We've sold our first chip testers and every customer asks how to get the test head onto their wafer prober or handler. So we need a test head manipulator: a floor stand that carries the head, brings it to the machine and lets one technician dock it. I want five in customers' labs this autumn, then about 60 a year, for under €8,000 each to build. A local sheet metal and machining shop will make them. Its machining centre can't take anything much over half a metre long (longer work goes on a router or a plain long-bed mill), and I'll pay a few thousand euros for tooling in total, so no dies.

The head weighs 100 kg and is 430 mm wide and 372 mm long. Each side has two M10 threads, 20 mm deep and 104 mm apart. Its balance point can sit up to 35 mm above or below those threads. Its middle has to come down to 800 mm off the floor, rise at least 750 mm from its lowest point, and reach 650 mm past the front of our base. It has to swing 70° to each side, turn from face up to face down, and move 20 mm sideways each way and 80 mm in and out for lining up. It also needs 4° of nod each way, and 1.5° each way to take out droop.

Nobody should need more than 150 N to move it, and it must stay where it's left, even while the head is being taken off. If something that wears in the lift lets go, the head mustn't drop. The stand gets a patch of floor 950 mm wide and 900 mm deep, with ducts at 2.2 m. It can't weigh over 650 kg without the head, because of the raised floors. The tester's cable bundle, 30 mm thick, needs somewhere to hang.

The designer's answer:

**What 100 kg at arm's length asks**

With the slides out, the head's middle is 1,189 mm in front of the lift rails. I estimate the moving mass at 199 kg: head 100, fork 44, box and side slide 21, swing arm 9, carriage 25. That puts about 1.6 kN m on the carriage. Every kilogram out there also has to be balanced, so I use aluminium for most of the fork and arm, and steel in the column.

**Making the head float**

| Choice | Options | Decision |
|---|---|---|
| Lift | Counterweight; gas springs; motor and screw | Counterweight. A gas spring whose force changes 20% over its stroke varies by 0.2 × 1.95 kN = 390 N; balanced at mid stroke, that still leaves 195 N to push against at each end. A motor needs controls and guarding, and hides the feel of docking. |
| Lift guides | Supported round shafts; profile rails | Round shafts. Their self-aligning blocks accept the scatter of a welded mast and a bent carriage, and they cost less, which €8,000 asks for. |
| Sideways motion | One swing link with a short slide; two-link arm | Swing and slide. A second link adds another loaded hinge, whose play grows over the reach. |
| Head support | Fork; one side arm | Fork. It holds the head on both sides, with its middle on the twist axis. |

Two 6 mm ropes run over 170 mm sheaves to a stack of steel plates. Each rope breaks at 20 kN and can carry all 1.95 kN alone. Twelve slotted plates of 2.9 kg and five trim pieces of 0.47 kg set the balance through a rear hatch.

**A column that stays on its feet**

The mast is 100 × 100 × 8 mm tube. At a hand hole its section modulus is about 41 cm³, so 1.6 kN m gives 39 MPa. It still leans about 0.15° with the head high, which the droop setting must absorb.

The feet stand 760 mm apart across the machine. Swung 80° with the slides out, head and fork tip with about 82 kg m about the side feet. The counterweight and the 116 kg base plate resist with (199 + 116) × 0.38 = 120 kg m, before the mast is counted. Straight ahead it is 96 against 153 kg m. A 150 N push with the head high adds 150 N × 1.55 m, or 24 kg m, which both sums still cover. No outriggers are needed, which keeps the floor patch small.

The carriage's blocks are 452 mm apart: 1.6 kN m / 0.452 m / 2 = 1.8 kN each straight ahead, and an estimated 3.1 kN swung out. The chosen blocks are rated 6.7 kN.

**Swing, droop and side shift**

The swing arm's needle bearings are 425 mm apart and take 1.4 kN m / 0.425 m = 3.3 kN each. The load acts 14.5 mm above the lower hinge block, which gives 119 MPa in the pin's 16 mm stem.

The box hangs from a 16 mm pin, with an M16 screw 300 mm below it. Five turns at 2 mm pitch tilt it 1.9°. Weight alone keeps the box against the screw, so there is no spring. The price is that a hard upward push on the head can lift the box off the screw.

Inside the box, a plate on two size 20 profile rails shifts 25 mm each way. Each block sees about 3.2 kN. Milled from solid, the 448 × 410 × 96 mm box would start as a 48 kg billet. I sand cast it and spend the tooling money on its pattern.

**Turning the head over**

A 50 mm steel spindle carries the fork on two preloaded taper roller bearings. At the first bearing seat it sees 0.9 kN m, or 73 MPa. The fork turns from −5° to 185°.

With the fork on edge, each 25 mm arm bends across its thin side. Gussets shorten the free length, and half the head's weight leaves the arm below 20 MPa. The channels slide 100 mm on supported 20 mm shafts. The head nods 5° each way on needle bearings.

The head bolts to plates with ±40 mm slots, so its balance point can be set on the twist axis. A disc spring adds about 8 N m of drag by estimate, enough for an 8 mm error: 981 N × 8 mm.

**Locks, stops and the pin**

Knobs lock lift, swing, side shift, slides and nod. A lever locks the twist, and the droop screw holds itself. The lift knob squeezes the mast wall between a lined pad and a brass shoe, so it loads no rail. It should hold 2.2 kN, against the 981 N released when the head comes off. A ball lock pin also holds the weights, in a strip with holes every 25 mm. No stop strikes a thread; sleeves, spigots, keys or rubber take the contact.

**Who makes what**

| Pieces | Material | Process and what it asks |
|---|---|---|
| Base, foot plate, ribs, cheeks | S235 | Laser cut and welded; skirts bent |
| Mast | S235 tube | Sawn; slot and holes milled on the long-bed mill, rail seats after welding |
| Weight plates, carrier, yoke | S235 | Laser cut flat; precise holes finished in jigs |
| Carriage, channels | S235 | Laser and brake; shims take up bend scatter |
| Housing, rear and foot covers, side boxes | DC01 | Laser and brake |
| Upright, slide plate, gussets, pivot blocks | 6061-T6 | Milled |
| Cradle back, arms | 6061-T6 | Routed from plate; the 580 mm back is too long for the machining centre |
| Box shell | A356 | Sand cast with draft; working faces milled |
| Spindle | 42CrMo4 | Turned; seats and thread in one chucking |
| Hinge pins | 16MnCr5 | Turned, case hardened, journal ground |

I buy the guides, bearings, ropes, knobs, feet, buffers, diamond pins and lock pin. The ball-bushing blocks come with our own hole pattern, so for the first five they are ordered early, together with the casting.

**Cable, building and service**

The stand has no wiring. The head's cable hangs in a cloth sling with 35 mm inside, sprung at one end; a hook on the other side parks it.

The mast is bolted to the base, then come stops, rails, carriage and swing arm. The weights are stacked on their carrier and pinned before the ropes go on. Covers, box and fork follow. The head goes in last; the pin comes out only after balancing. For a rope change, the carriage stands on its lower buffer and the pin holds the weights at the top.

**Against the brief**

| Target | Verdict |
|---|---|
| Head 100 kg, balance point ±35 mm | Balance point met: slots ±40 mm. Load not fully shown: the hinge pin's 119 MPa compares with a yield of about 590 MPa, but the carriage's 6 mm face has to be worked out |
| Down to 800 mm, 750 mm of lift | Met: 704 mm, 850 mm |
| Reach 650 mm past the base | Met: 757 mm slid out |
| Swing 70° each way; face up to face down | Met: 80°; 190° in all |
| Sideways 20 mm, in and out 80 mm | Met: 25 mm, 100 mm |
| Nod 4°, droop 1.5° each way | Met: 5°, at least 1.9°, or 1.75° after the mast's lean |
| 150 N to move | To be tested; lift estimated under 100 N |
| Stays put, also with the head off | To be tested: lock friction; the pin backs up the lift |
| No drop if a wearing part fails | Met for a rope or its sheave bearing: the other rope has its own sheave and breaks at ten times the load |
| 950 × 900 mm of floor, 2.2 m high | Met: 830 × 794 mm over the sling; about 1,960 mm with the fork raised on edge and tilted up |
| 650 kg without head | Met by estimate: 550 kg |
| 30 mm cable | Met: 35 mm sling |
| Five this autumn, 60 a year, small tooling budget | Not shown: one casting pattern, jigs, no dies, but tooling prices, lead times and the shop's capacity have to be confirmed |
| €8,000 | Not costed; hand locks, round rails and flat-cut weights serve it, but the parts list must be priced before release |

The weak spots are the one-way droop support, the mast's lean, and a swing run hard into its stop, which I estimate at 6.6 kN. Two of these stay open: the box needs a keeper against lifting off its screw, which isn't in the model yet, and the swing pad, sector plate and its M6 screws have to be worked out for that blow. A different head also means trimming the balance again.

design.py (build123d, millimetres) builds the pieces and their assembly, and ends with product, the parts list, where each made piece names the folder of its shop programs. Its other words: bodies: what moves as one, the first standing still; joins: how the copies of a body hold; joints: a tree, each at 0 in the pose drawn; holds_by: the pair that keeps a setting, or hand, or load; stops: copies that meet at the end of a range; loops: pins that close a linkage; couples: gears, screws, belts and cables; followers: pushed along until they touch; springs: their two ends; cables: drawn only; order: each copy with the way it comes from, and how far; show: about six seconds of the product at work; comes_out: pulls right out; yearly: how many are made in a year; spec: the ratings, loads, sizes and flows of such a product; tools: tool points with their payload. Part 1 of 4:

FILE: design.py
"""Test head manipulator: a counterweighted column with lift, swing, tilt, side shift, twist, arm slides and tumble."""
import functools
import math
from collections import namedtuple

from build123d import *


# ---------------------------------------------------------------- axes: pose and travel
AXIS_Z = 1079                           # height of the twist axis
LIFT_DOWN, LIFT_UP = 375, 475           # the lower blocks stop 16 short of the rails' ends
HINGE_X, SWING, SWING_MAX = -106, 7, 80
TILT_X, TILT_Z, TILT_MAX = -188, 131, 2  # sag hinge behind the box
SHIFT, SHIFT_MAX = 25, 25
TWIST, TWIST_MIN, TWIST_MAX = 31, -5, 185
SLIDE_TRAVEL = 100
PIVOT_X, TUMBLE_MAX = -983, 5
PAYLOAD = 100

# ---------------------------------------------------------------- base and column (origin: on the floor, under the rail line)
BASE_X0, BASE_X1, BASE_Y, BASE_Z0, DECK = -432, 306, 415, 42, 132
BASE_T, SKIRT_T, SKIRT_R, MAT_T = 25, 6, 12, 3
MAT_TOP = DECK + MAT_T
FEET = [(x, y) for x in (-396, 266) for y in (-380, 380)]
BOSS_D, BOSS_H = 40, 60
MAST_X, MAST, MAST_WALL, MAST_R, TOP = 7, 100, 8, 10, 1915
MAST_X0, MAST_X1, MAST_Y = MAST_X - MAST / 2, MAST_X + MAST / 2, MAST / 2
SLOT_W, SLOT_R, SLOT_Z0, SLOT_Z1 = 18, 4.5, 316, 1537
FOOT_X0, FOOT_Y, FOOT_T = -255, 99.5, 20
MAST_Z0 = DECK + FOOT_T
FOOT_BOLTS = [(x, y) for x in (-230, -130, -30, 35) for y in (-76, 76)]
FOOT_DOWELS = [(-180, -76), (-180, 76)]
RIB_T, RIB_Y, RIB_L, RIB_H = 10, 35, 192, 120
COVER_X0, COVER_KNEE, COVER_Z0, COVER_Z1, COVER_SCREW = -265, -57, 187, 289, (6, 142)
THIN, THIN_R = 1.5, 2                   # foot cover and side boxes
EDGE_BREAK = 0.25                       # brushed onto the outline of blanks that are too large to tumble
RAIL_D, RAIL_Y, RAIL_Z0, RAIL_TOE, RAIL_FLANGE = 25, 87, 453, -12, 6
RAIL_HEEL, RAIL_SCREW_X, RAIL_PITCH, RAIL_SINK = 36, 19.5, 84, 1
RAIL_L = TOP - RAIL_Z0
RAIL_MID = RAIL_Z0 + RAIL_L / 2
RAIL_SCREWS = [(k + 0.5) * RAIL_PITCH for k in range(-9, 9)]
HOUSING_X1, HOUSING_Y, HOUSING_T, HOUSING_R = 298, 130, 2, 13
HOUSING_GAP, HOUSING_SCREWS = 12, [(y, z) for y in (-28, 28) for z in (250, 600, 1520, 1680)]
EDGE_X, SIDE_X, REAR_FLANGE, REAR_R = 286, 79, 24, 2  # the two rows of screws on the housing's sides
BRACKET_Z, SPARE_Z, POCKET_Z, RACK_Z = (976, 1138), 810, (570, 863), (181, 419)
SIGHT_HOLE = (241, 1877)
CAP_T, CAP_NOSE_Y = 5, 103
POCKET_X0, POCKET_X1, POCKET_Y, POCKET_Z0, POCKET_Z1, POCKET_FLANGE = 62, 302, 240, 525, 902, 30
FLOOR_Z, FLOOR_TAB, FLOOR_Y = 545, 494, (-235, -135)
RACK_X0, RACK_X1, RACK_Y, RACK_Z0, RACK_Z1, RACK_FLANGE, RACK_LIP = 50, 322, 243, 155, 445, 38, 26
VENTS, VENT_PITCH, VENT_W, VENT_REACH = 18, 13, 5, 15
TRIM, TRIM_X, TRIM_PITCH, TRIM_Y = (25, 80, 30), 159, 32.5, -192
BRACKET_W, BRACKET_T, BRACKET_Z0, BRACKET_Z1, BRACKET_Y, BRACKET_TAB = 32, 6, 962, 1174, 232, 1112
SLING_T, SLING_Y, SLING_Z0, SLING_X, SLING_EYES = 3, 196, 850, (306, 362), (1050, 1134)
HOOK_X, HOOK_W, HOOK_T, HOOK_Y, HOOK_Z0, HOOK_Z1, HOOK_LIP = 181, 80, 3, 186, 950, 1069, 1013
HOOK_STUDS = [(HOOK_X + s * 28, 1040) for s in (-1, 1)]

# ---------------------------------------------------------------- counterweight and ropes
ROPE_D, ROPE_Y, SHEAVE_PITCH, SHEAVE_D, SHEAVE_W, SHEAVE_Z = 6, 20, 170, 180, 20, 1822
SHEAVE_X, WEIGHT_X = MAST_X + SHEAVE_PITCH / 2, MAST_X + SHEAVE_PITCH
AXLE_D, BALL_OD, BALL_W, SHEAVE_LIP, SHEAVE_BORE, GROOVE_R = 20, 47, 14, 2, 41, 4
CHEEK_Y, CHEEK_T, CHEEK_X1, CHEEK_Z0, NOTCH_Z = 34, 12, 126, 1745, 1725
CAP_SCREWS_X, CAP_REAR_Y = (76, 108), 70
STOP_H, STOP_W, STOP_L, STOP_SILL, BUFFER_D, BUFFER_H, BUFFER_X = 40, 25, 55, 24, 25, 20, 9
WEIGHT_Z, PLATES, PLATE_L, PLATE_W, PLATE_T = 630, 19, 224, 184, 25
SLOTTED, SLOTTED_T, TIE_HOLE, TIE_SLOT = 12, 10, 18, 17
GUIDE_D, GUIDE_Y, GUIDE_Z0, GUIDE_LEAD, EAR_R, BUSH_D, TIE_Y = 20, 104, 117, 2, 18, 25, 50
STACK_TOP, RETAINER_T = (PLATES + 1) * PLATE_T + SLOTTED * SLOTTED_T, 10
YOKE_Z, YOKE_T, YOKE_W, TIE_L = 680, 20, 50, 735
LOCK_PIN_D, LOCK_PIN_GRIP, LOCK_PIN_X, LOCK_Y, LOCK_W, LOCK_PITCH = 12, 80, 150, 110, 30, 25
STRIP_X, STRIP_T, STRIP_FIRST, STRIP_FOOT_Y, STRIP_TAB_Y = 44, 8, 15, 54, 66
COLUMN_L, COLUMN_W, COLUMN_GAP = 40, 25, 6
COLUMN_X0 = WEIGHT_X + STRIP_X + STRIP_T + COLUMN_GAP
COLUMN_X1, LOCK_Z = COLUMN_X0 + COLUMN_L, WEIGHT_Z + LIFT_DOWN + STRIP_FIRST
COLUMN_SCREWS = [(x, LOCK_Y) for x in (COLUMN_X0 + 10, COLUMN_X1 - 10)]
HATCH_Y, HATCH_Z0, HATCH_Z1, HATCH_LAP = 96, 1080, 1420, 24
HATCH_SCREWS = [(s * (HATCH_Y + HATCH_LAP / 2), z) for s in (-1, 1) for z in (HATCH_Z0 + 30, HATCH_Z1 - 30)]

# ---------------------------------------------------------------- hand locks and dowels
LOCK_SLEEVE, LOCK_SLOT, SPACER_BORE, LINING_T = 14, 14.4, 10.5, 1.5  # a sleeve or key round each lock's stud meets the ends of its slot
LARGE_WASHER, KNOB_BEARING = (10.5, 30, 2.5), (10.1, 24, 4)
DOWEL_D, DOWEL_L, FOOT_DOWEL_D, FOOT_DOWEL_L = 8, 16, 10, 40
DIAMOND_LAND, DIAMOND_PLAY, DIAMOND_PRESS, DIAMOND_FLANK = 2, 0.05, 0.03, 30  # the second pin of each pair is a diamond pin, which takes up 0.1 either way in the holes' distance

# ---------------------------------------------------------------- carriage (origin: on the rail line, at the height of the twist axis)
CAR_X0, CAR_X1, CAR_Y, CAR_Z0, CAR_Z1, CAR_T, CAR_R = -70, 50, 123, -374, 370, 6, 9
BLOCK_Z, BLOCK_L, BLOCK_W, BLOCK_HOLES = (-201, 251), 68, 96, (78, 48)
TONGUE_T, TONGUE_X1, TONGUE_Z0, TONGUE_Z1, TONGUE_SCREWS = 15, 22, -329, -121, (-311, -184, -135)
BAR_Z, BAR_W, BAR_H, BAR_L = -285, 20, 25, 64
LIFT_LOCK_Z, SHOE_T, COLLAR_D, COLLAR_L, COLLAR_SINK = -102, 14, 30, 9, 3.5
LIFT_PAD_D, LIFT_PAD_FOOT, LIFT_PAD_L, BLOCK_SHIM, SHIM_T = 20, 36, MAST_X0 - LINING_T - CAR_X0 + 1, 2, 0.5
SPARE_SCREWS, SPARE_HOLES, SPARE_SIDE = [(-83, 356), (83, 356)], [(0, 356), (-51, 300), (51, 300), (0, 144), (-51, -359), (51, -359)], (39, 356)
HINGE_Z, HINGE_H, HINGE_Y, HINGE_BASE, HINGE_R, HINGE_SCREW_Y = (-248, 179), 25, 77, 18, 20, 53
HINGE_DOWEL_Y, PIN_KEY, PIN_SOCKET, PIN_HEAD_SINK = 36, 10, 6, 5.5
PIN_D, PIN_HEAD, PIN_JOURNAL, NEEDLE_OD, NEEDLE_W, THRUST_T = 20, 30, 25.2, 26, 14, 4
NEEDLE_SEAT, PIN_GROUND, PIN_THREAD, PIN_SHANK, PIN_RELIEF_D, RELIEF_W = NEEDLE_OD - 0.05, PIN_D - 0.02, 16, 15.98, 13, 4
SECTOR_Z, SECTOR_T, SECTOR_R, SECTOR_Y, SECTOR_TOP, SECTOR_SCREWS = 228, 5, 186, 181, 261, [(y, 249) for y in (-83, 0, 83)]
SWING_LOCK_R, SWING_SLOT, SWING_POST_L = 166, 15.5, 33
SWING_PAD_D, SWING_PAD_SEAT, SWING_PAD_PRESS = 30, 20, 0.04  # the pad's shank is s6 in an H7 seat
LOWER_STOP_Z = AXIS_Z + TONGUE_Z0 - LIFT_DOWN - BUFFER_H - STOP_H / 2
UPPER_STOP_Z = AXIS_Z + TONGUE_Z1 + LIFT_UP + BUFFER_H + STOP_H / 2
# Hand holes in the mast's rear wall (from z, to z): for the lower stop and a change of ropes, for rope bar and shoe, and for the upper stop
HAND_W, HAND_R, HAND_HOLES = 66, 10, [(LOWER_STOP_Z + STOP_SILL, 520), (765, 1005), (1330, UPPER_STOP_Z - STOP_SILL)]

# ---------------------------------------------------------------- swing arm and box (origin: where the swing axis meets the height of the twist axis)
LINK_Y, LINK_NOSE, LINK_TAPER = 37.5, 22, -100
LOWER_Z, LOWER_T, UPPER_Z, UPPER_T = -219, 25, 209, 15
POST_Y, UPRIGHT_X1, UPRIGHT_TOP_X, UPRIGHT_FOOT_X, UPRIGHT_HEAD, UPRIGHT_FOOT = 25, -122, -204, -193, 164, -178
UPPER_SCREWS = [(x, y) for x in (-192, -140) for y in (-20, 20)]
LOWER_SCREWS = [(x, y) for x in (-178, -140) for y in (-16, 16)]
UPPER_DOWELS, LOWER_DOWELS = [(-SWING_LOCK_R, y) for y in (-28, 28)], [(x, 0) for x in (-184, -131)]
UPRIGHT_ROUND = 10
TILT_PIN, TILT_SCREW_Z, CLEVIS_GAP, CLEVIS_W, CLEVIS_H, CLEVIS_SINK, CLEVIS_NOSE = 16, -169, 50.4, 90, 60, 6, 15
CLEVIS_SCREWS = [(y, z) for y in (-35, 35) for z in (-19, 19)]
BOX_X1, BOX_RIM, BOX_Y, BOX_Z, BOX_R, BOX_EDGE, BOX_WALL, BOX_BACK, DRAFT, LID_T = -207, -303, 205, 224, 50, 20, 6, 8, 1.5, 2
PAD_X, RAIL_BED_X, ROOF_Z, ROOF_Y, CAST_STOCK = -225, -223, 208, 58, 3  # machined faces inside the shell
WINDOW_X, WINDOW_L, WINDOW_W, WINDOW_R, WINDOW_Z = -263, 54, 90, 5, 216
LID_SCREWS = [(y, s * 214) for y in (-152, 0, 152) for s in (-1, 1)] + [(s * 195, z) for s in (-1, 1) for z in (-14, 14)]
SHIFT_RAIL_Z, SHIFT_RAIL_L, SHIFT_RAIL_SCREWS, SHIFT_BLOCK_Y, SHIFT_H, SHIFT_HOLES = 80, 220, (-90, -30, 30, 90), 48, 28, 32
SLIDE_X, SLIDE_T, SLIDE_Y, SLIDE_Z = RAIL_BED_X - SHIFT_H, 20, 80, 108
SHIFT_LOCK_X = SLIDE_X - SLIDE_T / 2
SHIFT_RAIL_W, SHIFT_KEY_L, SHIFT_SHOE_W, SHIFT_SHOE_L = 20, 22, 26, 32
PAD_STEM, PAD_HEAD, PAD_HEAD_T, PAD_PROUD = 16, 30, 4, 2
FEED_RIB_W, FEED_RIB_H = 14, 8          # inside the shell's back

# ---------------------------------------------------------------- twist joint and fork (origin: on the twist axis, at the swing axis)
SPINDLE_D, SPINDLE_NECK, SPINDLE_FLANGE, SPINDLE_FLANGE_T, SPINDLE_PCD, SPIGOT = 50, 58, 120, 12, 100, 40
TAPER_OD, TAPER_W, CARTRIDGE_X, CARTRIDGE_L, CARTRIDGE_D = 80, 20, -319, 66, 100
RING_D, RING_T, RING_PCD, SHIELD_D, SHIELD_T = 150, 10, 126, 160, 12
BACK_X0, BACK_X1, HUB_X, BACK_Y, HUB_Y, FORK_Z = -371, -346, -321, 290, 154, 81
DISC_X, DISC_T, DISC_R, DISC_FLAT, DISC_PCD, TWIST_LOCK_R, TWIST_LOCK_A = -407, 6, 143, -75, 28, 112, 22
TWIST_SLOT, DISC_HOLE = 15, (-66, -61)
CLAMP_Y, CLAMP_W, CLAMP_L = 104, 44, 120
CLAMP_DOWELS, SLEEVE_SINK = [(CLAMP_Y + s * 14, s * 29) for s in (-1, 1)], 4
ARM_Y, ARM_T, ARM_STEPS, ARM_TIP = 258, 25, ((-630, 58), (-795, 50)), -872
ARM_OUT = ARM_Y + ARM_T
GUSSET_T, GUSSET_Y, GUSSET_KNEE, GUSSET_TIP = 20, 169, -401, (-515, 229)
GUSSET_Z = FORK_Z - GUSSET_T / 2
GUSSET_BACK_SCREWS, GUSSET_ARM_SCREWS = (181, 209), (-426, -464, -502)
CHANNEL_X0, CHANNEL_X1, CHANNEL_Y0, CHANNEL_Y1, CHANNEL_Z, CHANNEL_T = -1036, -450, 286, 335, 52, 4
WEB_Y = CHANNEL_Y1 - CHANNEL_T
ARM_RAIL_D, ARM_RAIL_Y, ARM_RAIL_X, ARM_RAIL_L, ARM_RAIL_PITCH = 20, 307, -673, 394, 82
RAIL_END_D, RAIL_END_T, RAIL_PAD_T = 40, 5, 6
ARM_RAIL_SCREWS = [k * ARM_RAIL_PITCH for k in range(-2, 3)]
ARM_BLOCK_X, ARM_BLOCK_L, ARM_BLOCK_W, ARM_BLOCK_HOLES = (-606, -840), 48, 78, (64, 34)
SLIDE_LOCK, SLIDE_SLOT, PLUG_AT, PLUG_HOLE = (-799, 29), 14, (-686, -28), 16
PIVOT_SCREWS = [(PIVOT_X + a, b) for a in (-14, 14) for b in (-14, 14)]
PIVOT_BLOCK, PIVOT_LEAD, PIVOT_SHIM, PIVOT_RECESS, TUMBLE_SLEEVE_D = (-1010, -888, 47.5), 5, 1.5, (30.5, 7), 20
PIVOT_Y0, PIVOT_Y1 = ARM_OUT + THRUST_T, WEB_Y - PIVOT_SHIM
TUMBLE_LOCK_R, TUMBLE_T, ADAPTER_D, ADAPTER_PCD = 75, 8, 70, 54
MOUNT_L, MOUNT_W, MOUNT_T, MOUNT_BOLT_X, MOUNT_TRAVEL = 136, 112, 12, 52, 40
# The head's mass is centred on the twist and tumble axes, as its mounts are meant to be set.
HEAD_Y, HEAD_L, HEAD_Z0, HEAD_Z1 = 215, 372, -105, 120

# ---------------------------------------------------------------- holes
PITCH = {4: 0.7, 5: 0.8, 6: 1, 8: 1.25, 10: 1.5, 12: 1.75, 16: 2}
TAP_DRILL = {4: 3.3, 5: 4.2, 6: 5, 8: 6.8, 10: 8.5, 12: 10.2, 16: 14}
CLEARANCE = {4: 4.5, 5: 5.5, 6: 6.6, 8: 9, 10: 11, 12: 13.5, 16: 17.5}
COUNTERBORE = {5: (10, 5.5), 6: (11, 6.5), 8: (15, 8.5), 10: (18, 10.5)}
CLINCH_HOLE = {5: 6.4, 6: 8.7}
WASHER = {6: (6.4, 12, 1.6), 8: (8.4, 16, 1.6), 10: (10.5, 20, 2), 12: (13, 24, 2.5)}
NUT = {5: (8, 4.7), 10: (16, 8.4), 12: (18, 10.8), 16: (24, 14.8)}
X, Y, Z, NX, NY, NZ = (1, 0, 0), (0, 1, 0), (0, 0, 1), (-1, 0, 0), (0, -1, 0), (0, 0, -1)
Bore = namedtuple("Bore", "kind d at way depth blind sink recess", defaults=(False, 0, None))


def drilled(d, spots, way, depth, **more):
    return [Bore("drill", d, at, way, depth, **more) for at in spots]


def cleared(m, spots, way, depth, head=""):
    """Clearance holes for screws; head is "sunk" for a countersink, "bored" for a counterbore."""
    return drilled(CLEARANCE[m], spots, way, depth, sink=2.24 * m if head == "sunk" else 0, recess=COUNTERBORE[m] if head == "bored" else None)


def tapped(m, spots, way, depth, **more):
    return [Bore("tap", m, at, way, depth, **more) for at in spots]


def reamed(d, spots, way, depth, **more):
    """H7 holes with a 0.5 lead-in."""
    return [Bore("ream", d, at, way, depth, **{"sink": d + 1, **more}) for at in spots]


def dowelled(spots, way, depth):
    """Blind H7 holes for dowels that go in so deep."""
    return reamed(DOWEL_D, spots, way, depth + 1, blind=True)


def drill_depth(h):
    """How deep the drill's full diameter goes: a blind thread has three pitches of run-out."""
    return h.depth + (3 * PITCH[h.d] if h.blind and h.kind == "tap" else 0)


@functools.cache
def hole_tool(h):
    """What one hole takes away, from z = 0 along +z."""
    r = h.d / 2
    mouth = [(h.recess[0] / 2, 0), (h.recess[0] / 2, h.recess[1]), (r, h.recess[1])] if h.recess else [(h.sink / 2, 0), (r, h.sink / 2 - r)] if h.sink else [(r, 0)]
    core = TAP_DRILL[h.d] / 2 if h.kind == "tap" else r
    run_out = [(core, h.depth), (core, drill_depth(h))] if h.blind and h.kind == "tap" else []
    tip = drill_depth(h) + (core / math.tan(math.radians(59)) if h.blind else 0)
    return Solid.revolve(Plane.XZ * outline([(0, 0), *mouth, (r, h.depth), *run_out, (0, tip)]), 360, Axis.Z)


def cut_holes(holes):
    add([hole_tool(h._replace(at=None, way=None)).moved(Plane(h.at, z_dir=h.way).location) for h in holes], mode=Mode.SUBTRACT)


# ---------------------------------------------------------------- sketch planes and outlines
def at_z(z):
    """Sketch in x, y; extrudes toward +z."""
    return Plane.XY.offset(z)


def at_y(y):
    """Sketch in x, z; extrudes toward -y."""
    return Plane.XZ.offset(-y)


def at_x(x):
    """Sketch in y, z; extrudes toward +x."""
    return Plane.YZ.offset(x)


def polar(r, angle):
    return r * math.cos(math.radians(angle)), r * math.sin(math.radians(angle))


def bolt_circle(d, count, start=0):
    return [polar(d / 2, start + 360 * k / count) for k in range(count)]


def grid(a, b):
    return [(i * a / 2, j * b / 2) for i in (-1, 1) for j in (-1, 1)]


def mirrored(half):
    """An outline that is symmetric about the sketch's first axis."""
    return half + [(p[0], -p[1], *p[2:]) for p in reversed(half)]


def outline(corners):
    """A face through corners (a, b), or (a, b, radius) where the corner is rounded."""
    spots, runs = [Vector(c[0], c[1]) for c in corners], []
    for k, (corner, p) in enumerate(zip(corners, spots)):
        if len(corner) < 3:
            runs.append((p,))
            continue
        back, on = (spots[k - 1] - p).normalized(), (spots[(k + 1) % len(spots)] - p).normalized()
        half = math.radians(back.get_angle(on)) / 2
        leg, rise = corner[2] / math.tan(half), corner[2] / math.sin(half) - corner[2]
        runs.append((p + back * leg, p + (back + on).normalized() * rise, p + on * leg))
    edges = [Edge.make_three_point_arc(*run) for run in runs if len(run) == 3]
    edges += [Edge.make_line(a[-1], b[0]) for a, b in zip(runs, runs[1:] + runs[:1]) if (a[-1] - b[0]).length > 1e-6]
    face = Face(Wire(edges))
    return face if face.normal_at().Z > 0 else -face


def box_outline(a0, a1, b0, b1, r=0):
    return outline([(a, b, r) if r else (a, b) for a, b in ((a0, b0), (a1, b0), (a1, b1), (a0, b1))])


def folded(path, t, r):
    """The section of a sheet that lies to the left of path, bent at each corner with inside radius r."""
    spots = [Vector(*p) for p in path]
    lefts = [Vector(a.Y - b.Y, b.X - a.X).normalized() for a, b in zip(spots, spots[1:])]
    near, far = [path[0]], [tuple(spots[0] + lefts[0] * t)[:2]]
    for p, a, b in zip(spots[1:], lefts, lefts[1:]):
        q, turns_left = p + (a + b) * (t / (1 + a.dot(b))), a.cross(b).Z > 0
        near.append((p.X, p.Y, r + t if turns_left else r))
        far.append((q.X, q.Y, r if turns_left else r + t))
    return outline(near + [path[-1], tuple(spots[-1] + lefts[-1] * t)[:2]] + far[::-1])


def creases(solid):
    """The edges at which two faces meet at an angle."""
    sides = {}
    for face in solid.faces():
        for edge in face.edges():
            sides.setdefault(edge, []).append(face.normal_at(edge @ 0.5))
    return [edge for edge, normals in sides.items() if normals[0].get_angle(normals[-1]) > 3]


def break_edges(piece, size, but=lambda edge: False):
    """Deburrs the outline drawn so far; a size of 0 leaves it square, as the laser cuts it."""
    if size:
        chamfer([edge for edge in creases(piece.part) if not but(edge)], size)


def turned(profile, holes=()):
    """A round piece about z, from its half section (radius, z)."""
    with BuildPart() as piece:
        revolve(Plane.XZ * outline(profile), Axis.Z)
        if holes:
            cut_holes(holes)
    return piece.part


def sleeve(bore, d, length, edge=0.5):
    """A plain ring on z = 0 with all four edges broken."""
    a, b = bore / 2, d / 2
    return turned([(a + edge, 0), (b - edge, 0), (b, edge), (b, length - edge), (b - edge, length), (a + edge, length), (a, length - edge), (a, edge)])


# ================================================================ base
BASE_PLATE_HOLES = (tapped(12, [(x, y, DECK) for x, y in FOOT_BOLTS], NZ, BASE_T) + (BASE_DOWELS := reamed(FOOT_DOWEL_D, [(x, y, DECK) for x, y in FOOT_DOWELS], NZ, BASE_T))
                    + (COLUMN_SEATS := cleared(10, [(x, y, DECK - BASE_T) for x, y in COLUMN_SCREWS], Z, BASE_T))
                    + drilled(GUIDE_D + 0.5, [(WEIGHT_X, s * GUIDE_Y, DECK) for s in (-1, 1)], NZ, DECK - GUIDE_Z0 + 1, blind=True, sink=GUIDE_D + 3))  # the guide rods stand here while the cap is off


def make_base_plate():
    with BuildPart() as piece:
        extrude(at_z(DECK - BASE_T) * box_outline(BASE_X0 + SKIRT_T, BASE_X1 - SKIRT_T, SKIRT_T - BASE_Y, BASE_Y - SKIRT_T, SKIRT_R), BASE_T)
        cut_holes(BASE_PLATE_HOLES)
    return piece.part


def make_base_skirt(edge=EDGE_BREAK):
    """Half of the rim; the two halves are butt welded and dressed."""
    half = (BASE_X1 - BASE_X0) / 2
    with BuildPart() as piece:
        extrude(folded([(half, 0), (half, BASE_Y), (-half, BASE_Y), (-half, 0)], SKIRT_T, SKIRT_R), DECK - BASE_Z0)
        break_edges(piece, edge)
    return piece.part


FOOT_BOSS_HOLES = tapped(16, [(0, 0, 0)], Z, 32, blind=True)


def make_foot_boss():
    return turned([(0, 0), (BOSS_D / 2 - 1, 0), (BOSS_D / 2, 1), (BOSS_D / 2, BOSS_H), (0, BOSS_H)], FOOT_BOSS_HOLES)


def make_mat():
    with BuildPart() as piece:
        extrude(box_outline(BASE_X0 + 2, BASE_X1 - 2, 2 - BASE_Y, BASE_Y - 2, SKIRT_R + SKIRT_T - 2), MAT_T)
        well = [(FOOT_X0 - 0.5, FOOT_Y + 0.5, 1), (MAST_X1 + 20, FOOT_Y + 0.5, 1), (MAST_X1 + 20, HOUSING_Y - 4, 2), (COLUMN_X1 + 1, HOUSING_Y - 4, 1)]
        extrude(outline(mirrored(well)), MAT_T, mode=Mode.SUBTRACT)
    return piece.part


# ================================================================ column
STOP_SCREWS = (-11, 11)
RAIL_THREADS = [h for s in (-1, 1) for h in tapped(8, [(RAIL_SCREW_X, s * (MAST_Y - RAIL_SINK), RAIL_MID + z) for z in RAIL_SCREWS], (0, -s, 0), MAST_WALL - RAIL_SINK)]
STOP_SEATS = cleared(8, [(MAST_X1, 0, z + dz) for z in (LOWER_STOP_Z, UPPER_STOP_Z) for dz in STOP_SCREWS], NX, MAST_WALL)
REAR_WALL_HOLES = STOP_SEATS + tapped(6, [(MAST_X1, y, z) for y, z in HOUSING_SCREWS], NX, MAST_WALL)
SHEAVE_NOTCH, NOTCH_R = 2 * CHEEK_Y - 4, 8
RAIL_SEAT = (RAIL_TOE - 0.1, RAIL_HEEL, RAIL_Z0 - 9, TOP + 10, 8.5)  # x0, x1, z0, z1, corner radius; the rail's heel bears on its shoulder


def make_mast():
    with BuildPart() as piece:
        with BuildSketch(at_z(MAST_Z0)), Locations((MAST_X, 0)):
            RectangleRounded(MAST, MAST, MAST_R)
            RectangleRounded(MAST - 2 * MAST_WALL, MAST - 2 * MAST_WALL, MAST_R - MAST_WALL, mode=Mode.SUBTRACT)
        extrude(amount=TOP - MAST_Z0)
        extrude(at_x(MAST_X0) * box_outline(-SLOT_W / 2, SLOT_W / 2, SLOT_Z0, SLOT_Z1, SLOT_R), MAST_WALL, mode=Mode.SUBTRACT)
        extrude(at_x(MAST_X1) * box_outline(-SHEAVE_NOTCH / 2, SHEAVE_NOTCH / 2, NOTCH_Z, TOP + 20, NOTCH_R), -MAST_WALL, mode=Mode.SUBTRACT)
        for z0, z1 in HAND_HOLES:
            extrude(at_x(MAST_X1) * box_outline(-HAND_W / 2, HAND_W / 2, z0, z1, HAND_R), -MAST_WALL, mode=Mode.SUBTRACT)
        for y in (MAST_Y, RAIL_SINK - MAST_Y):
            extrude(at_y(y) * box_outline(*RAIL_SEAT), RAIL_SINK, mode=Mode.SUBTRACT)
        cut_holes(RAIL_THREADS + REAR_WALL_HOLES)
    return piece.part


FOOT_SEATS = cleared(12, [(x, y, MAST_Z0) for x, y in FOOT_BOLTS], NZ, FOOT_T)
FOOT_PLATE_HOLES = (FOOT_SEATS + reamed(FOOT_DOWEL_D, [(x, y, MAST_Z0) for x, y in FOOT_DOWELS], NZ, FOOT_T) + drilled(20, [(MAST_X, 0, MAST_Z0)], NZ, FOOT_T)
                    + [h for s in (-1, 1) for h in tapped(5, [(COVER_SCREW[0], s * FOOT_Y, COVER_SCREW[1])], (0, -s, 0), 10, blind=True)])


def make_foot_plate():
    with BuildPart() as piece:
        extrude(at_z(DECK) * box_outline(FOOT_X0, MAST_X1, -FOOT_Y, FOOT_Y, 4), FOOT_T)
        cut_holes(FOOT_PLATE_HOLES)
    return piece.part


def make_foot_rib():
    with BuildPart() as piece:
        extrude(outline([(0, 0), (0, RIB_H), (-12, RIB_H), (-RIB_L, 15), (-RIB_L, 0)]), RIB_T)
    return piece.part


CHEEK_HOLES = (reamed(AXLE_D, [(SHEAVE_X, CHEEK_T / 2, SHEAVE_Z)], NY, CHEEK_T, sink=0) + tapped(6, [(x, 0, TOP) for x in CAP_SCREWS_X], NZ, 14, blind=True)
               + tapped(6, [(CHEEK_X1, 0, SHEAVE_Z)], NX, CHEEK_X1 - SHEAVE_X - AXLE_D / 2 + 2))


def make_sheave_cheek():
    with BuildPart() as piece:
        extrude(at_y(CHEEK_T / 2) * outline([(MAST_X1, CHEEK_Z0), (MAST_X1 + 20, CHEEK_Z0), (CHEEK_X1, SHEAVE_Z - 28), (CHEEK_X1, TOP), (MAST_X1, TOP)]), CHEEK_T)
        cut_holes(CHEEK_HOLES)
    return piece.part


CIRCLIP_Z, CIRCLIP_GROOVE = SHEAVE_LIP + BALL_W, (49.5, 1.85)  # DIN 472 groove for a 47 bore


def make_sheave():
    """Its seat is N7 for a 6204 bearing, whose outer ring turns."""
    rim, root, mid, half, seat = SHEAVE_D / 2, (SHEAVE_PITCH - ROPE_D) / 2, SHEAVE_W / 2, GROOVE_R, BALL_OD / 2 - 0.01
    groove = [(rim, mid - half), (root, mid - half, half), (root, mid + half, half), (rim, mid + half)]
    clip = [(seat, CIRCLIP_Z + CIRCLIP_GROOVE[1]), (CIRCLIP_GROOVE[0] / 2, CIRCLIP_Z + CIRCLIP_GROOVE[1]), (CIRCLIP_GROOVE[0] / 2, CIRCLIP_Z), (seat, CIRCLIP_Z)]
    return turned([(SHEAVE_BORE / 2, 0), (rim - 0.5, 0), (rim, 0.5), *groove, (rim, SHEAVE_W - 0.5), (rim - 0.5, SHEAVE_W), (seat + 0.5, SHEAVE_W), (seat, SHEAVE_W - 0.5), *clip, (seat, SHEAVE_LIP), (SHEAVE_BORE / 2, SHEAVE_LIP)])


def make_sheave_axle():
    r, length = AXLE_D / 2 - 0.01, 2 * (CHEEK_Y + CHEEK_T)
    return turned([(0, 0), (r - 1, 0), (r, 1), (r, length - 1), (r - 1, length), (0, length)])


BALL_Y = ROPE_Y - SHEAVE_W / 2 + SHEAVE_LIP


def make_inner_spacer():
    return sleeve(AXLE_D + 0.3, 27, 2 * BALL_Y)


def make_outer_spacer():
    return sleeve(AXLE_D + 0.3, 27, CHEEK_Y - BALL_Y - BALL_W - 0.2)


STOP_BLOCK_HOLES = (tapped(8, [(0, 0, z) for z in STOP_SCREWS], NX, 16, blind=True) + tapped(6, [(BUFFER_X - MAST_X1 + MAST_WALL, 0, STOP_H / 2)], NZ, 14, blind=True))


def make_stop_block():
    """Its lip hooks over the edge of a hand hole, which locates it and takes the blow."""
    half, lip, top = STOP_H / 2, MAST_WALL - 1, STOP_SILL + 14
    with BuildPart() as piece:
        extrude(at_y(STOP_W / 2) * outline([(-STOP_L, -half), (0, -half), (0, STOP_SILL), (lip, STOP_SILL), (lip, top), (-18, top), (-18, half, 6), (-STOP_L, half)]), STOP_W)
        cut_holes(STOP_BLOCK_HOLES)
    return piece.part


# The screws along the housing's rear edge pass through it into clinch nuts in the rear cover: (thread, side, height).
REAR_NUTS = [(6, -1, z) for z in BRACKET_Z] + [(5, -1, z) for z in POCKET_Z + RACK_Z] + [(5, 1, z) for z in (*BRACKET_Z, SPARE_Z)]
HOUSING_SEATS = cleared(6, [(MAST_X1 + HOUSING_T, y, z) for y, z in HOUSING_SCREWS], NX, HOUSING_T)
HOUSING_NUTS = drilled(CLINCH_HOLE[5], [(SIDE_X, HOUSING_T - HOUSING_Y, z) for z in POCKET_Z + RACK_Z], NY, HOUSING_T)
EDGE_SEATS = [h for m, s, z in REAR_NUTS for h in cleared(m, [(EDGE_X, s * HOUSING_Y, z)], (0, -s, 0), HOUSING_T)]
HOUSING_HOLES = (HOUSING_SEATS + HOUSING_NUTS + EDGE_SEATS + cleared(5, [(x, HOUSING_Y, z) for x, z in HOOK_STUDS], NY, HOUSING_T)
                 + drilled(8, [(SIGHT_HOLE[0], -HOUSING_Y, SIGHT_HOLE[1])], Y, HOUSING_T))


def housing_half(side, edge):
    """The two halves part behind the mast, where the screws of the lift's stops stay in reach."""
    notch, path = CHEEK_Y + CHEEK_T + 3.5, [(HOUSING_X1, side * HOUSING_Y), (MAST_X1, side * HOUSING_Y), (MAST_X1, side * HOUSING_GAP)]
    with BuildPart() as piece:
        extrude(at_z(MAT_TOP) * folded(path[::side], HOUSING_T, HOUSING_R), TOP - MAT_TOP)
        break_edges(piece, edge)
        extrude(at_x(MAST_X1) * box_outline(-notch, notch, NOTCH_Z, TOP + 20, 5), HOUSING_T, mode=Mode.SUBTRACT)
        extrude(at_x(MAST_X1) * box_outline(-HAND_W / 2 - 2, HAND_W / 2 + 2, *HAND_HOLES[0], HAND_R), HOUSING_T, mode=Mode.SUBTRACT)
        cut_holes([h for h in HOUSING_HOLES if h.at[1] * side > 0])
    return piece.part


def make_left_housing(edge=EDGE_BREAK):
    return housing_half(-1, edge)


def make_right_housing(edge=EDGE_BREAK):
    return housing_half(1, edge)


REAR_Y = HOUSING_Y - HOUSING_T
REAR_SIDE_NUTS = [Bore("drill", CLINCH_HOLE[m], (EDGE_X, s * (REAR_Y - HOUSING_T), z), (0, s, 0), HOUSING_T) for m, s, z in REAR_NUTS]
REAR_TOP_NUTS = drilled(CLINCH_HOLE[6], [(EDGE_X - 2, s * CAP_REAR_Y, TOP - HOUSING_T) for s in (-1, 1)], Z, HOUSING_T)
HATCH_NUTS = drilled(CLINCH_HOLE[5], [(HOUSING_X1 - HOUSING_T, y, z) for y, z in HATCH_SCREWS], X, HOUSING_T)


def make_rear_cover(edge=EDGE_BREAK):
    lip, bend = HOUSING_X1 - REAR_FLANGE, HOUSING_T + REAR_R
    with BuildPart() as piece:
        extrude(at_z(MAT_TOP) * folded([(lip, -REAR_Y), (HOUSING_X1, -REAR_Y), (HOUSING_X1, REAR_Y), (lip, REAR_Y)], HOUSING_T, REAR_R), TOP - bend - 3 - MAT_TOP)
        extrude(at_y(0) * folded([(HOUSING_X1, TOP - 20), (HOUSING_X1, TOP), (lip - 4, TOP)], HOUSING_T, REAR_R), REAR_Y - 8, both=True)
        extrude(at_x(HOUSING_X1) * box_outline(-HATCH_Y, HATCH_Y, HATCH_Z0, HATCH_Z1, 10), -HOUSING_T, mode=Mode.SUBTRACT)
        break_edges(piece, edge)
        cut_holes(REAR_SIDE_NUTS + REAR_TOP_NUTS + HATCH_NUTS + drilled(LOCK_PIN_D + 6, [(HOUSING_X1, LOCK_Y, LOCK_Z)], NX, HOUSING_T))
    return piece.part


HATCH_SEATS = cleared(5, [(HOUSING_X1 + HOUSING_T, y, z) for y, z in HATCH_SCREWS], NX, HOUSING_T)


def make_hatch(edge=EDGE_BREAK):
    """Slotted and trim weights are changed through it, with the lift at mid height and the lock pin in."""
    with BuildPart() as piece:
        extrude(at_x(HOUSING_X1) * box_outline(-HATCH_Y - HATCH_LAP, HATCH_Y + HATCH_LAP, HATCH_Z0 - HATCH_LAP, HATCH_Z1 + HATCH_LAP, 8), HOUSING_T)
        break_edges(piece, edge)
        cut_holes(HATCH_SEATS)
    return piece.part


LOCK_COLUMN_HOLES = drilled(LOCK_PIN_D + 0.2, [(COLUMN_X1, LOCK_Y, LOCK_Z)], NX, COLUMN_L, sink=LOCK_PIN_D + 5) + tapped(10, [(x, y, DECK) for x, y in COLUMN_SCREWS], Z, 22, blind=True)


def make_lock_column():
    """Stands on the base and carries the lock pin, with the covers on or off. Its foot is milled square, so that its free top stays clear of the weights."""
    with BuildPart() as piece:
        extrude(at_z(DECK) * box_outline(COLUMN_X0, COLUMN_X1, LOCK_Y - COLUMN_W / 2, LOCK_Y + COLUMN_W / 2), LOCK_Z + 25 - DECK)
        cut_holes(LOCK_COLUMN_HOLES)
    return piece.part


CAP_SEATS = cleared(6, [(x, s * (CHEEK_Y + CHEEK_T / 2), TOP + CAP_T) for x in CAP_SCREWS_X for s in (-1, 1)] + [(*h.at[:2], TOP + CAP_T) for h in REAR_TOP_NUTS]
                    + [(WEIGHT_X, s * GUIDE_Y, TOP + CAP_T) for s in (-1, 1)], NZ, CAP_T, "sunk")


def make_top_cap(edge=EDGE_BREAK):
    """Its nose covers the rails' ends and lets the carriage's legs pass."""
    half = [(MAST_X0, MAST_Y + 2, 10), (-16, CAP_NOSE_Y, 25), (MAST_X1, CAP_NOSE_Y, 10), (MAST_X1, HOUSING_Y, HOUSING_R + HOUSING_T), (HOUSING_X1, HOUSING_Y, 2)]
    with BuildPart() as piece:
        extrude(at_z(TOP) * outline(mirrored(half)), CAP_T)
        break_edges(piece, edge)
        cut_holes(CAP_SEATS)
    return piece.part


COVER_SEATS = [h for s in (-1, 1) for h in cleared(5, [(COVER_SCREW[0], s * (FOOT_Y + THIN), COVER_SCREW[1])], (0, -s, 0), THIN)]


def make_foot_cover(edge=EDGE_BREAK):
    """One blank: slope, nose and both sides fold down from the top."""
    bend, wide, seam, tab = THIN + THIN_R, FOOT_Y + THIN, 0.2, COVER_KNEE + 4
    slope = (COVER_Z1 - COVER_Z0) / (COVER_KNEE - COVER_X0)
    path = [(MAST_X1, COVER_Z1), (COVER_KNEE, COVER_Z1), (COVER_X0, COVER_Z0), (COVER_X0, MAT_TOP)]
    shoulder, chin = COVER_Z1 - bend, COVER_Z1 - bend - 1
    flank = [(MAST_X1, shoulder), (tab, shoulder), (tab, chin), (COVER_KNEE - (bend + 1) / slope, chin), (COVER_X0, COVER_Z0, bend), (COVER_X0, MAT_TOP), (MAST_X1, MAT_TOP)]
    with BuildPart() as piece:
        extrude(at_y(0) * folded(path, THIN, THIN_R), wide - bend, both=True)
        extrude(at_y(0) * folded([(COVER_KNEE - 14, COVER_Z1 - 14 * slope), *path[2:]], THIN, THIN_R), FOOT_Y - seam, both=True)
        extrude(at_x(tab) * folded([(wide, shoulder - 1), (wide, COVER_Z1), (-wide, COVER_Z1), (-wide, shoulder - 1)], THIN, THIN_R), MAST_X1 - tab)
        for y in (wide, -FOOT_Y):
            extrude(at_y(y) * outline(flank), THIN)
        extrude(at_z(COVER_Z1) * box_outline(MAST_X0 - 1, MAST_X1 + 20, -MAST_Y - 1, MAST_Y + 1, 6), -THIN, mode=Mode.SUBTRACT)
        break_edges(piece, edge, but=lambda e: e.length < 4 * THIN or abs(abs(e.center().Y) - FOOT_Y) < 2 * seam)  # bend reliefs and seams stay square
        cut_holes(COVER_SEATS)
    return piece.part


POCKET_SEATS = cleared(5, [(x, -HOUSING_Y - THIN, z) for x in (SIDE_X, EDGE_X) for z in POCKET_Z], Y, THIN)


def make_side_pocket(edge=EDGE_BREAK):
    """Its screws are reached through the four small holes in its face."""
    path = [(POCKET_X0 + POCKET_FLANGE, -HOUSING_Y), (POCKET_X0, -HOUSING_Y), (POCKET_X0, -POCKET_Y), (POCKET_X1, -POCKET_Y), (POCKET_X1, -HOUSING_Y), (POCKET_X1 - POCKET_FLANGE, -HOUSING_Y)]
    with BuildPart() as piece:
        extrude(at_z(POCKET_Z0) * folded(path, THIN, THIN_R), POCKET_Z1 - POCKET_Z0)
        break_edges(piece, edge)
        cut_holes(POCKET_SEATS + drilled(7, [(h.at[0], -POCKET_Y, h.at[2]) for h in POCKET_SEATS], Y, THIN))
    return piece.part


def make_pocket_floor(edge=EDGE_BREAK):
    x0, x1 = POCKET_X0 + THIN, POCKET_X1 - THIN
    with BuildPart() as piece:
        extrude(at_y(FLOOR_Y[1]) * folded([(x1, FLOOR_TAB), (x1, FLOOR_Z), (x0, FLOOR_Z), (x0, FLOOR_TAB)], THIN, THIN_R), FLOOR_Y[1] - FLOOR_Y[0])
        break_edges(piece, edge)
        cut_holes(drilled(5, [(x, y, FLOOR_TAB + 14) for x in (x0, x1 - THIN) for y in (FLOOR_Y[0] + 10, FLOOR_Y[1] - 10)], X, THIN))
    return piece.part


RACK_SEATS = cleared(5, [(x, -HOUSING_Y - THIN, z) for x in (SIDE_X, EDGE_X) for z in RACK_Z], Y, THIN)


def make_slotted_box(edge=EDGE_BREAK):
    """Open at both ends, with a row of slots across each of its four long bends."""
    near, far, end = -HOUSING_Y, -RACK_Y, THIN + THIN_R + 2
    path = [(near, RACK_Z1 - RACK_FLANGE), (near, RACK_Z1), (far, RACK_Z1), (far, RACK_Z0), (near, RACK_Z0), (near, RACK_Z0 + RACK_FLANGE)]
    vents = [(RACK_X0 + RACK_X1) / 2 + (k - (VENTS - 1) / 2) * VENT_PITCH for k in range(VENTS)]
    with BuildPart() as piece:
        extrude(at_x(RACK_X0 + end) * folded(path, THIN, THIN_R), RACK_X1 - RACK_X0 - 2 * end)
        lips = [(RACK_X1, RACK_Z1 - RACK_LIP), (RACK_X1, RACK_Z1), (RACK_X0, RACK_Z1), (RACK_X0, RACK_Z1 - RACK_LIP)]
        extrude(at_y(near - end) * folded(lips, THIN, THIN_R), RACK_Y - HOUSING_Y - 2 * end)
        with Locations(*[(x, y, z) for x in vents for y in (near, far) for z in (RACK_Z0, RACK_Z1)]):
            Box(VENT_W, 2 * VENT_REACH, 2 * VENT_REACH, mode=Mode.SUBTRACT)
        break_edges(piece, edge)
        cut_holes(RACK_SEATS + drilled(7, [(h.at[0], far, h.at[2]) for h in RACK_SEATS], Y, THIN) + drilled(7, [(SIDE_X, (near + far) / 2, RACK_Z1)], NZ, THIN))
    return piece.part


def make_trim_weight():
    """0.47 kg. In use it lies in the window of the retaining bar; spare ones lie on the slotted box."""
    with BuildPart() as piece:
        Box(*TRIM, align=(Align.CENTER, Align.CENTER, Align.MIN))
    return piece.part


BRACKET_SEATS = cleared(6, [(EDGE_X, -HOUSING_Y - BRACKET_T, z) for z in BRACKET_Z], Y, BRACKET_T)
BRACKET_EYE = tapped(6, [(EDGE_X, -SLING_Y, BRACKET_Z1 - BRACKET_T)], Z, BRACKET_T)
BRACKET_HOLES = BRACKET_SEATS + BRACKET_EYE + tapped(6, [(EDGE_X, -BRACKET_Y, SLING_EYES[1])], Y, BRACKET_T)


def make_cable_bracket():
    """Its foot lies on the housing; the arm stands out and turns down for the sling."""
    foot, rise = -HOUSING_Y - BRACKET_T, BRACKET_Z1 - BRACKET_T
    with BuildPart() as piece:
        section = folded([(BRACKET_T - BRACKET_Y, BRACKET_TAB), (BRACKET_T - BRACKET_Y, rise), (foot, rise), (foot, BRACKET_Z0)], BRACKET_T, 8)
        extrude(at_x(EDGE_X) * section, BRACKET_W / 2, both=True)
        cut_holes(BRACKET_HOLES)
    return piece.part


GROMMET_D = 8.6

def make_sling():
    """A cloth loop for the tester's cable: one end is screwed to the bracket, the other hangs on the spring."""
    outer, inner = -BRACKET_Y - 1 - SLING_T, SLING_T / 2 - SLING_Y
    radius, low, high = (inner - outer) / 2 - SLING_T, SLING_EYES[0] + 11, SLING_EYES[1] + 20
    foot = SLING_Z0 + radius + SLING_T + 10
    with BuildPart() as piece:
        extrude(at_x(SLING_X[0]) * folded([(outer, foot), (outer, SLING_Z0), (inner, SLING_Z0), (inner, foot)], SLING_T, radius), SLING_X[1] - SLING_X[0])
        for y, top in ((outer + SLING_T, high), (inner, low)):
            leg = [(SLING_X[0], foot), (SLING_X[1], foot), (SLING_X[1], top - 90, 60), (EDGE_X + 30, top, 15), (EDGE_X - 16, top, 8), (EDGE_X - 16, top - 40, 20), (SLING_X[0], POCKET_Z1 + 30, 40)]
            extrude(at_y(y) * outline(leg), SLING_T)
        cut_holes(drilled(GROMMET_D, [(EDGE_X, outer, SLING_EYES[1]), (EDGE_X, inner - SLING_T, SLING_EYES[0])], Y, SLING_T))
    return piece.part


HOOK_HOLES = drilled(5, [(x, HOUSING_Y + HOOK_T, z) for x, z in HOOK_STUDS], NY, HOOK_T)


def make_cable_hook():
    with BuildPart() as piece:
        extrude(at_x(HOOK_X) * folded([(HOUSING_Y, HOOK_Z1), (HOUSING_Y, HOOK_Z0), (HOOK_Y, HOOK_Z0), (HOOK_Y, HOOK_LIP)], HOOK_T, 4), HOOK_W / 2, both=True)
        fillet(piece.edges().filter_by(Axis.Y).filter_by(lambda e: e.center().Z > HOOK_LIP - 1), 8)
        cut_holes(HOOK_HOLES)
    return piece.part


# ================================================================ counterweight (origin: under the middle of the carrier)
GUIDES, TIES = [(0, s * GUIDE_Y) for s in (-1, 1)], [(0, s * TIE_Y) for s in (-1, 1)]
GUIDE_ROD_HOLES = tapped(6, [(0, 0, TOP - GUIDE_Z0)], NZ, 14, blind=True)


def make_guide_rod():
    r, length = GUIDE_D / 2, TOP - GUIDE_Z0
    return turned([(0, 0), (r - GUIDE_LEAD, 0), (r, GUIDE_LEAD), (r, length - GUIDE_LEAD), (r - GUIDE_LEAD, length), (0, length)], GUIDE_ROD_HOLES)


STRIP_FOOT_SCREWS, STRIP_TAB_SCREW = [(STRIP_FOOT_Y + y, PLATE_T / 2) for y in (13, 30)], (STRIP_TAB_Y + 13, YOKE_Z + YOKE_T / 2)
CARRIER_HOLES = (reamed(BUSH_D, [(x, y, 0) for x, y in GUIDES], Z, PLATE_T) + tapped(16, [(x, y, PLATE_T) for x, y in TIES], NZ, PLATE_T)
                 + tapped(8, [(STRIP_X, y, z) for y, z in STRIP_FOOT_SCREWS], NX, 14, blind=True))


def make_weight_carrier():
    """Its front is notched to pass the sheave cheeks on its way down the rods; one rear corner is cut back for the lock strip."""
    end, side, notch_x, notch_y, step = PLATE_L / 2, PLATE_W / 2, CHEEK_X1 + 4 - WEIGHT_X, CHEEK_Y + CHEEK_T + 4, STRIP_FOOT_Y - 6
    half = [(notch_x, notch_y, 12), (-end, notch_y, 5), (-end, side, 12), (-EAR_R, side, 5), (-EAR_R, GUIDE_Y + EAR_R, EAR_R), (EAR_R, GUIDE_Y + EAR_R, EAR_R), (EAR_R, side, 5)]
    rear = [(STRIP_X, side), (STRIP_X, step, 5), (end, step, 12), (end, -side, 12)]
    with BuildPart() as piece:
        extrude(outline(half + rear + mirrored(half)[len(half):]), PLATE_T)
        cut_holes(CARRIER_HOLES)
    return piece.part


def make_weight_plate():
    """8 kg. It goes in from behind, between the guide rods, and down over the tie rods."""
    with BuildPart() as piece:
        with BuildSketch():
            RectangleRounded(PLATE_L, PLATE_W, 12)
            with Locations(*TIES):
                Circle(TIE_HOLE / 2, mode=Mode.SUBTRACT)
        extrude(amount=PLATE_T)
    return piece.part


def make_slotted_weight():
    """2.9 kg. It slides in through the hatch, so that the balance is set with the ropes in place; the stack has room for two more."""
    with BuildPart() as piece:
        with BuildSketch():
            RectangleRounded(PLATE_L, PLATE_W, 12)
            with Locations(*[(x - PLATE_L / 2, y) for x, y in TIES]):
                SlotCenterToCenter(PLATE_L, TIE_SLOT, mode=Mode.SUBTRACT)
        extrude(amount=SLOTTED_T)
    return piece.part


LOCK_HEIGHTS = range(STRIP_FIRST, STRIP_FIRST + LIFT_DOWN + LIFT_UP + 1, LOCK_PITCH)
STRIP_SEATS = cleared(8, [(STRIP_X + STRIP_T, y, z) for y, z in (*STRIP_FOOT_SCREWS, STRIP_TAB_SCREW)], NX, STRIP_T)


def make_lock_strip():
    """Covers the lock column's hole over the whole lift, so that the pin goes home only where it holds: every 25 mm, and at both ends.
    For a change of ropes the carriage stands on its buffer, and the pin holds the weights at the top."""
    y0, y1, top, foot = LOCK_Y - LOCK_W / 2, LOCK_Y + LOCK_W / 2, LOCK_HEIGHTS[-1] + 20, PLATE_T - 1
    tab = [(y0, YOKE_Z + YOKE_T, 4), (STRIP_TAB_Y, YOKE_Z + YOKE_T, 3), (STRIP_TAB_Y, YOKE_Z, 3), (y0, YOKE_Z, 4)]
    with BuildPart() as piece:
        extrude(at_x(STRIP_X) * outline([(STRIP_FOOT_Y, 0, 3), (y1, 0, 3), (y1, top, 3), (y0, top, 3), *tab, (y0, foot, 2), (STRIP_FOOT_Y, foot, 3)]), STRIP_T)
        cut_holes(STRIP_SEATS + drilled(LOCK_PIN_D + 0.5, [(STRIP_X, LOCK_Y, z) for z in LOCK_HEIGHTS], X, STRIP_T))
    return piece.part


def make_retaining_bar():
    """Clamps the stack; its window holds up to five trim weights, side by side."""
    x0, half = 18, 5 * TRIM[0] / 2 + 2
    with BuildPart() as piece:
        extrude(box_outline(-YOKE_W / 2, PLATE_L / 2, -half - 12, half + 12, 6), RETAINER_T)
        extrude(box_outline(x0, x0 + TRIM[1] + 3, -half, half, 2), RETAINER_T, mode=Mode.SUBTRACT)
        cut_holes(cleared(16, [(x, y, 0) for x, y in TIES], Z, RETAINER_T))
    return piece.part


YOKE_HOLES = (reamed(BUSH_D, [(x, y, YOKE_T) for x, y in GUIDES], NZ, YOKE_T) + cleared(16, [(x, y, YOKE_T) for x, y in TIES], NZ, YOKE_T)
              + cleared(10, [(0, s * ROPE_Y, YOKE_T) for s in (-1, 1)], NZ, YOKE_T) + tapped(8, [(STRIP_X, STRIP_TAB_SCREW[0], YOKE_T / 2)], NX, 14, blind=True))


def make_weight_yoke():
    """A finger at its rear steadies the lock strip."""
    with BuildPart() as piece:
        extrude(outline(mirrored([(-YOKE_W / 2, TIE_Y + 20), (-EAR_R + 2, GUIDE_Y + EAR_R, 10), (EAR_R - 2, GUIDE_Y + EAR_R, 10), (YOKE_W / 2, TIE_Y + 20)])), YOKE_T)
        extrude(box_outline(0, STRIP_X, STRIP_TAB_Y + 2, STRIP_TAB_Y + 24, 2), YOKE_T)
        cut_holes(YOKE_HOLES)
    return piece.part


def make_guide_bush():
    """Flange on z = 0, under the carrier and on top of the yoke; 0.06 tight, and greased."""
    bore, r = GUIDE_D / 2 + 0.25, BUSH_D / 2 + 0.03
    return turned([(bore, -YOKE_T), (r - 0.5, -YOKE_T), (r, 0.5 - YOKE_T), (r, 0), (15, 0), (15, 2.5), (bore + 1, 2.5), (bore, 1.5)])


# ================================================================ carriage
CAR_IN = CAR_X0 + CAR_T
BLOCK_SEATS = [h for s in (-1, 1) for h in cleared(8, [(a, s * CAR_Y, z + b) for z in BLOCK_Z for a, b in grid(*BLOCK_HOLES)], (0, -s, 0), CAR_T)]
TONGUE_SEATS = cleared(8, [(CAR_X0, 0, z) for z in TONGUE_SCREWS], X, CAR_T)
HINGE_BOLTS = cleared(10, [(CAR_X0, s * HINGE_SCREW_Y, z + HINGE_H / 2) for z in HINGE_Z for s in (-1, 1)], X, CAR_T)
HINGE_DOWELS = reamed(DOWEL_D, [(CAR_X0, s * HINGE_DOWEL_Y, z + HINGE_H / 2) for z in HINGE_Z for s in (-1, 1)], X, CAR_T)
SPARE_SEATS = tapped(6, [(CAR_X0, y, z) for y, z in SPARE_SCREWS], X, CAR_T)
CARRIAGE_HOLES = (BLOCK_SEATS + TONGUE_SEATS + HINGE_BOLTS + HINGE_DOWELS + SPARE_SEATS + drilled(LIFT_PAD_D + 0.4, [(CAR_X0, 0, LIFT_LOCK_Z)], X, CAR_T)
                  + tapped(6, [(CAR_X0, y, z) for y, z in SECTOR_SCREWS], X, CAR_T) + drilled(7, [(CAR_X0, y, z) for y, z in SPARE_HOLES], X, CAR_T)
                  + [h for s in (-1, 1) for h in drilled(5, [(SPARE_SIDE[0], s * CAR_Y, SPARE_SIDE[1])], (0, -s, 0), CAR_T)])


def make_carriage(edge=EDGE_BREAK):
    with BuildPart() as piece:
        extrude(at_z(CAR_Z0) * folded([(CAR_X1, CAR_Y), (CAR_X0, CAR_Y), (CAR_X0, -CAR_Y), (CAR_X1, -CAR_Y)], CAR_T, CAR_R), CAR_Z1 - CAR_Z0)
        break_edges(piece, edge)
        cut_holes(CARRIAGE_HOLES)
    return piece.part


def make_block_shim():
    """Its thickness is picked in building, to take up the scatter of the mast's width and of the carriage's bends."""
    with BuildPart() as piece:
        extrude(box_outline(-BLOCK_W / 2, BLOCK_W / 2, -BLOCK_L / 2, BLOCK_L / 2, 2), BLOCK_SHIM)
        cut_holes(cleared(8, [(a, b, 0) for a, b in grid(*BLOCK_HOLES)], Z, BLOCK_SHIM))
    return piece.part


BAR_X0 = MAST_X - BAR_W / 2
TONGUE_HOLES = tapped(8, [(CAR_IN, 0, z) for z in TONGUE_SCREWS], X, 17, blind=True) + tapped(8, [(BAR_X0, 0, BAR_Z + BAR_H / 2)], NX, 18, blind=True)


def make_tongue():
    """Reaches through the mast's slot; the rope bar pulls up under its nose, and its ends meet the buffers."""
    notch = [(TONGUE_X1, BAR_Z - 4), (BAR_X0, BAR_Z - 4), (BAR_X0, BAR_Z + BAR_H), (TONGUE_X1, BAR_Z + BAR_H)]
    with BuildPart() as piece:
        extrude(at_y(TONGUE_T / 2) * outline([(CAR_IN, TONGUE_Z0), (TONGUE_X1, TONGUE_Z0), *notch, (TONGUE_X1, TONGUE_Z1), (CAR_IN, TONGUE_Z1)]), TONGUE_T)
        cut_holes(TONGUE_HOLES)
    return piece.part


BAR_SEAT = cleared(8, [(BAR_W / 2, 0, BAR_H / 2)], NX, BAR_W)
ROPE_BAR_HOLES = BAR_SEAT + cleared(10, [(0, s * ROPE_Y, BAR_H) for s in (-1, 1)], NZ, BAR_H)


def make_rope_bar():
    with BuildPart() as piece:
        Box(BAR_W, BAR_L, BAR_H, align=(Align.CENTER, Align.CENTER, Align.MIN))
        cut_holes(ROPE_BAR_HOLES)
    return piece.part


SHOE_KEY = 4
LIFT_SHOE_HOLES = tapped(10, [(0, 0, SHOE_KEY)], NZ, SHOE_T + SHOE_KEY)


def make_lift_shoe():
    """Bears on the inside of the mast on both sides of the slot; its key runs in the slot."""
    with BuildPart() as piece:
        extrude(box_outline(-14, 14, -28, 28, 3), -SHOE_T)
        extrude(box_outline(-14, 14, 0.5 - SLOT_W / 2, SLOT_W / 2 - 0.5, 3), SHOE_KEY)
        cut_holes(LIFT_SHOE_HOLES)
    return piece.part


def make_lift_pad():
    """Floats in the carriage's face, so that the knob squeezes the mast's wall between its lining and the shoe and loads no rail."""
    bore, r, foot = SPACER_BORE / 2, LIFT_PAD_D / 2, LIFT_PAD_FOOT / 2
    return turned([(bore + 0.5, 0), (foot - 0.5, 0), (foot, 0.5), (foot, 12), (r, 12, 1), (r, LIFT_PAD_L - 0.5), (r - 0.5, LIFT_PAD_L), (bore + 0.5, LIFT_PAD_L), (bore, LIFT_PAD_L - 0.5), (bore, 0.5)])


COLLAR_BORE = KNOB_BEARING[1] + 0.5


def make_lift_collar():
    """Houses the thrust bearing under the lift knob."""
    bore, r, seat, floor = SPACER_BORE / 2, COLLAR_D / 2, COLLAR_BORE / 2, COLLAR_L - COLLAR_SINK
    return turned([(bore + 0.5, 0), (r - 0.5, 0), (r, 0.5), (r, COLLAR_L - 0.5), (r - 0.5, COLLAR_L), (seat, COLLAR_L), (seat, floor), (bore, floor), (bore, 0.5)])


HINGE_BACK = CAR_X0 - HINGE_X
HINGE_SEATS = cleared(10, [(HINGE_BACK - HINGE_BASE, s * HINGE_SCREW_Y, HINGE_H / 2) for s in (-1, 1)], X, HINGE_BASE)
HINGE_BLOCK_HOLES = (HINGE_SEATS + reamed(PIN_THREAD, [(0, 0, HINGE_H)], NZ, HINGE_H)
                     + dowelled([(HINGE_BACK, s * HINGE_DOWEL_Y, HINGE_H / 2) for s in (-1, 1)], NX, DOWEL_L - CAR_T))


def make_hinge_block():
    """Origin on the swing axis."""
    step = HINGE_BACK - HINGE_BASE
    with BuildPart() as piece:
        extrude(outline(mirrored([(-HINGE_R, HINGE_R, HINGE_R), (step, HINGE_R, 12), (step, HINGE_Y, 1), (HINGE_BACK, HINGE_Y, 1)])), HINGE_H)
        cut_holes(HINGE_BLOCK_HOLES)
    return piece.part


PIN_END, PIN_HEAD_T, RUN_OUT = -HINGE_H - 20, 3.8, 1
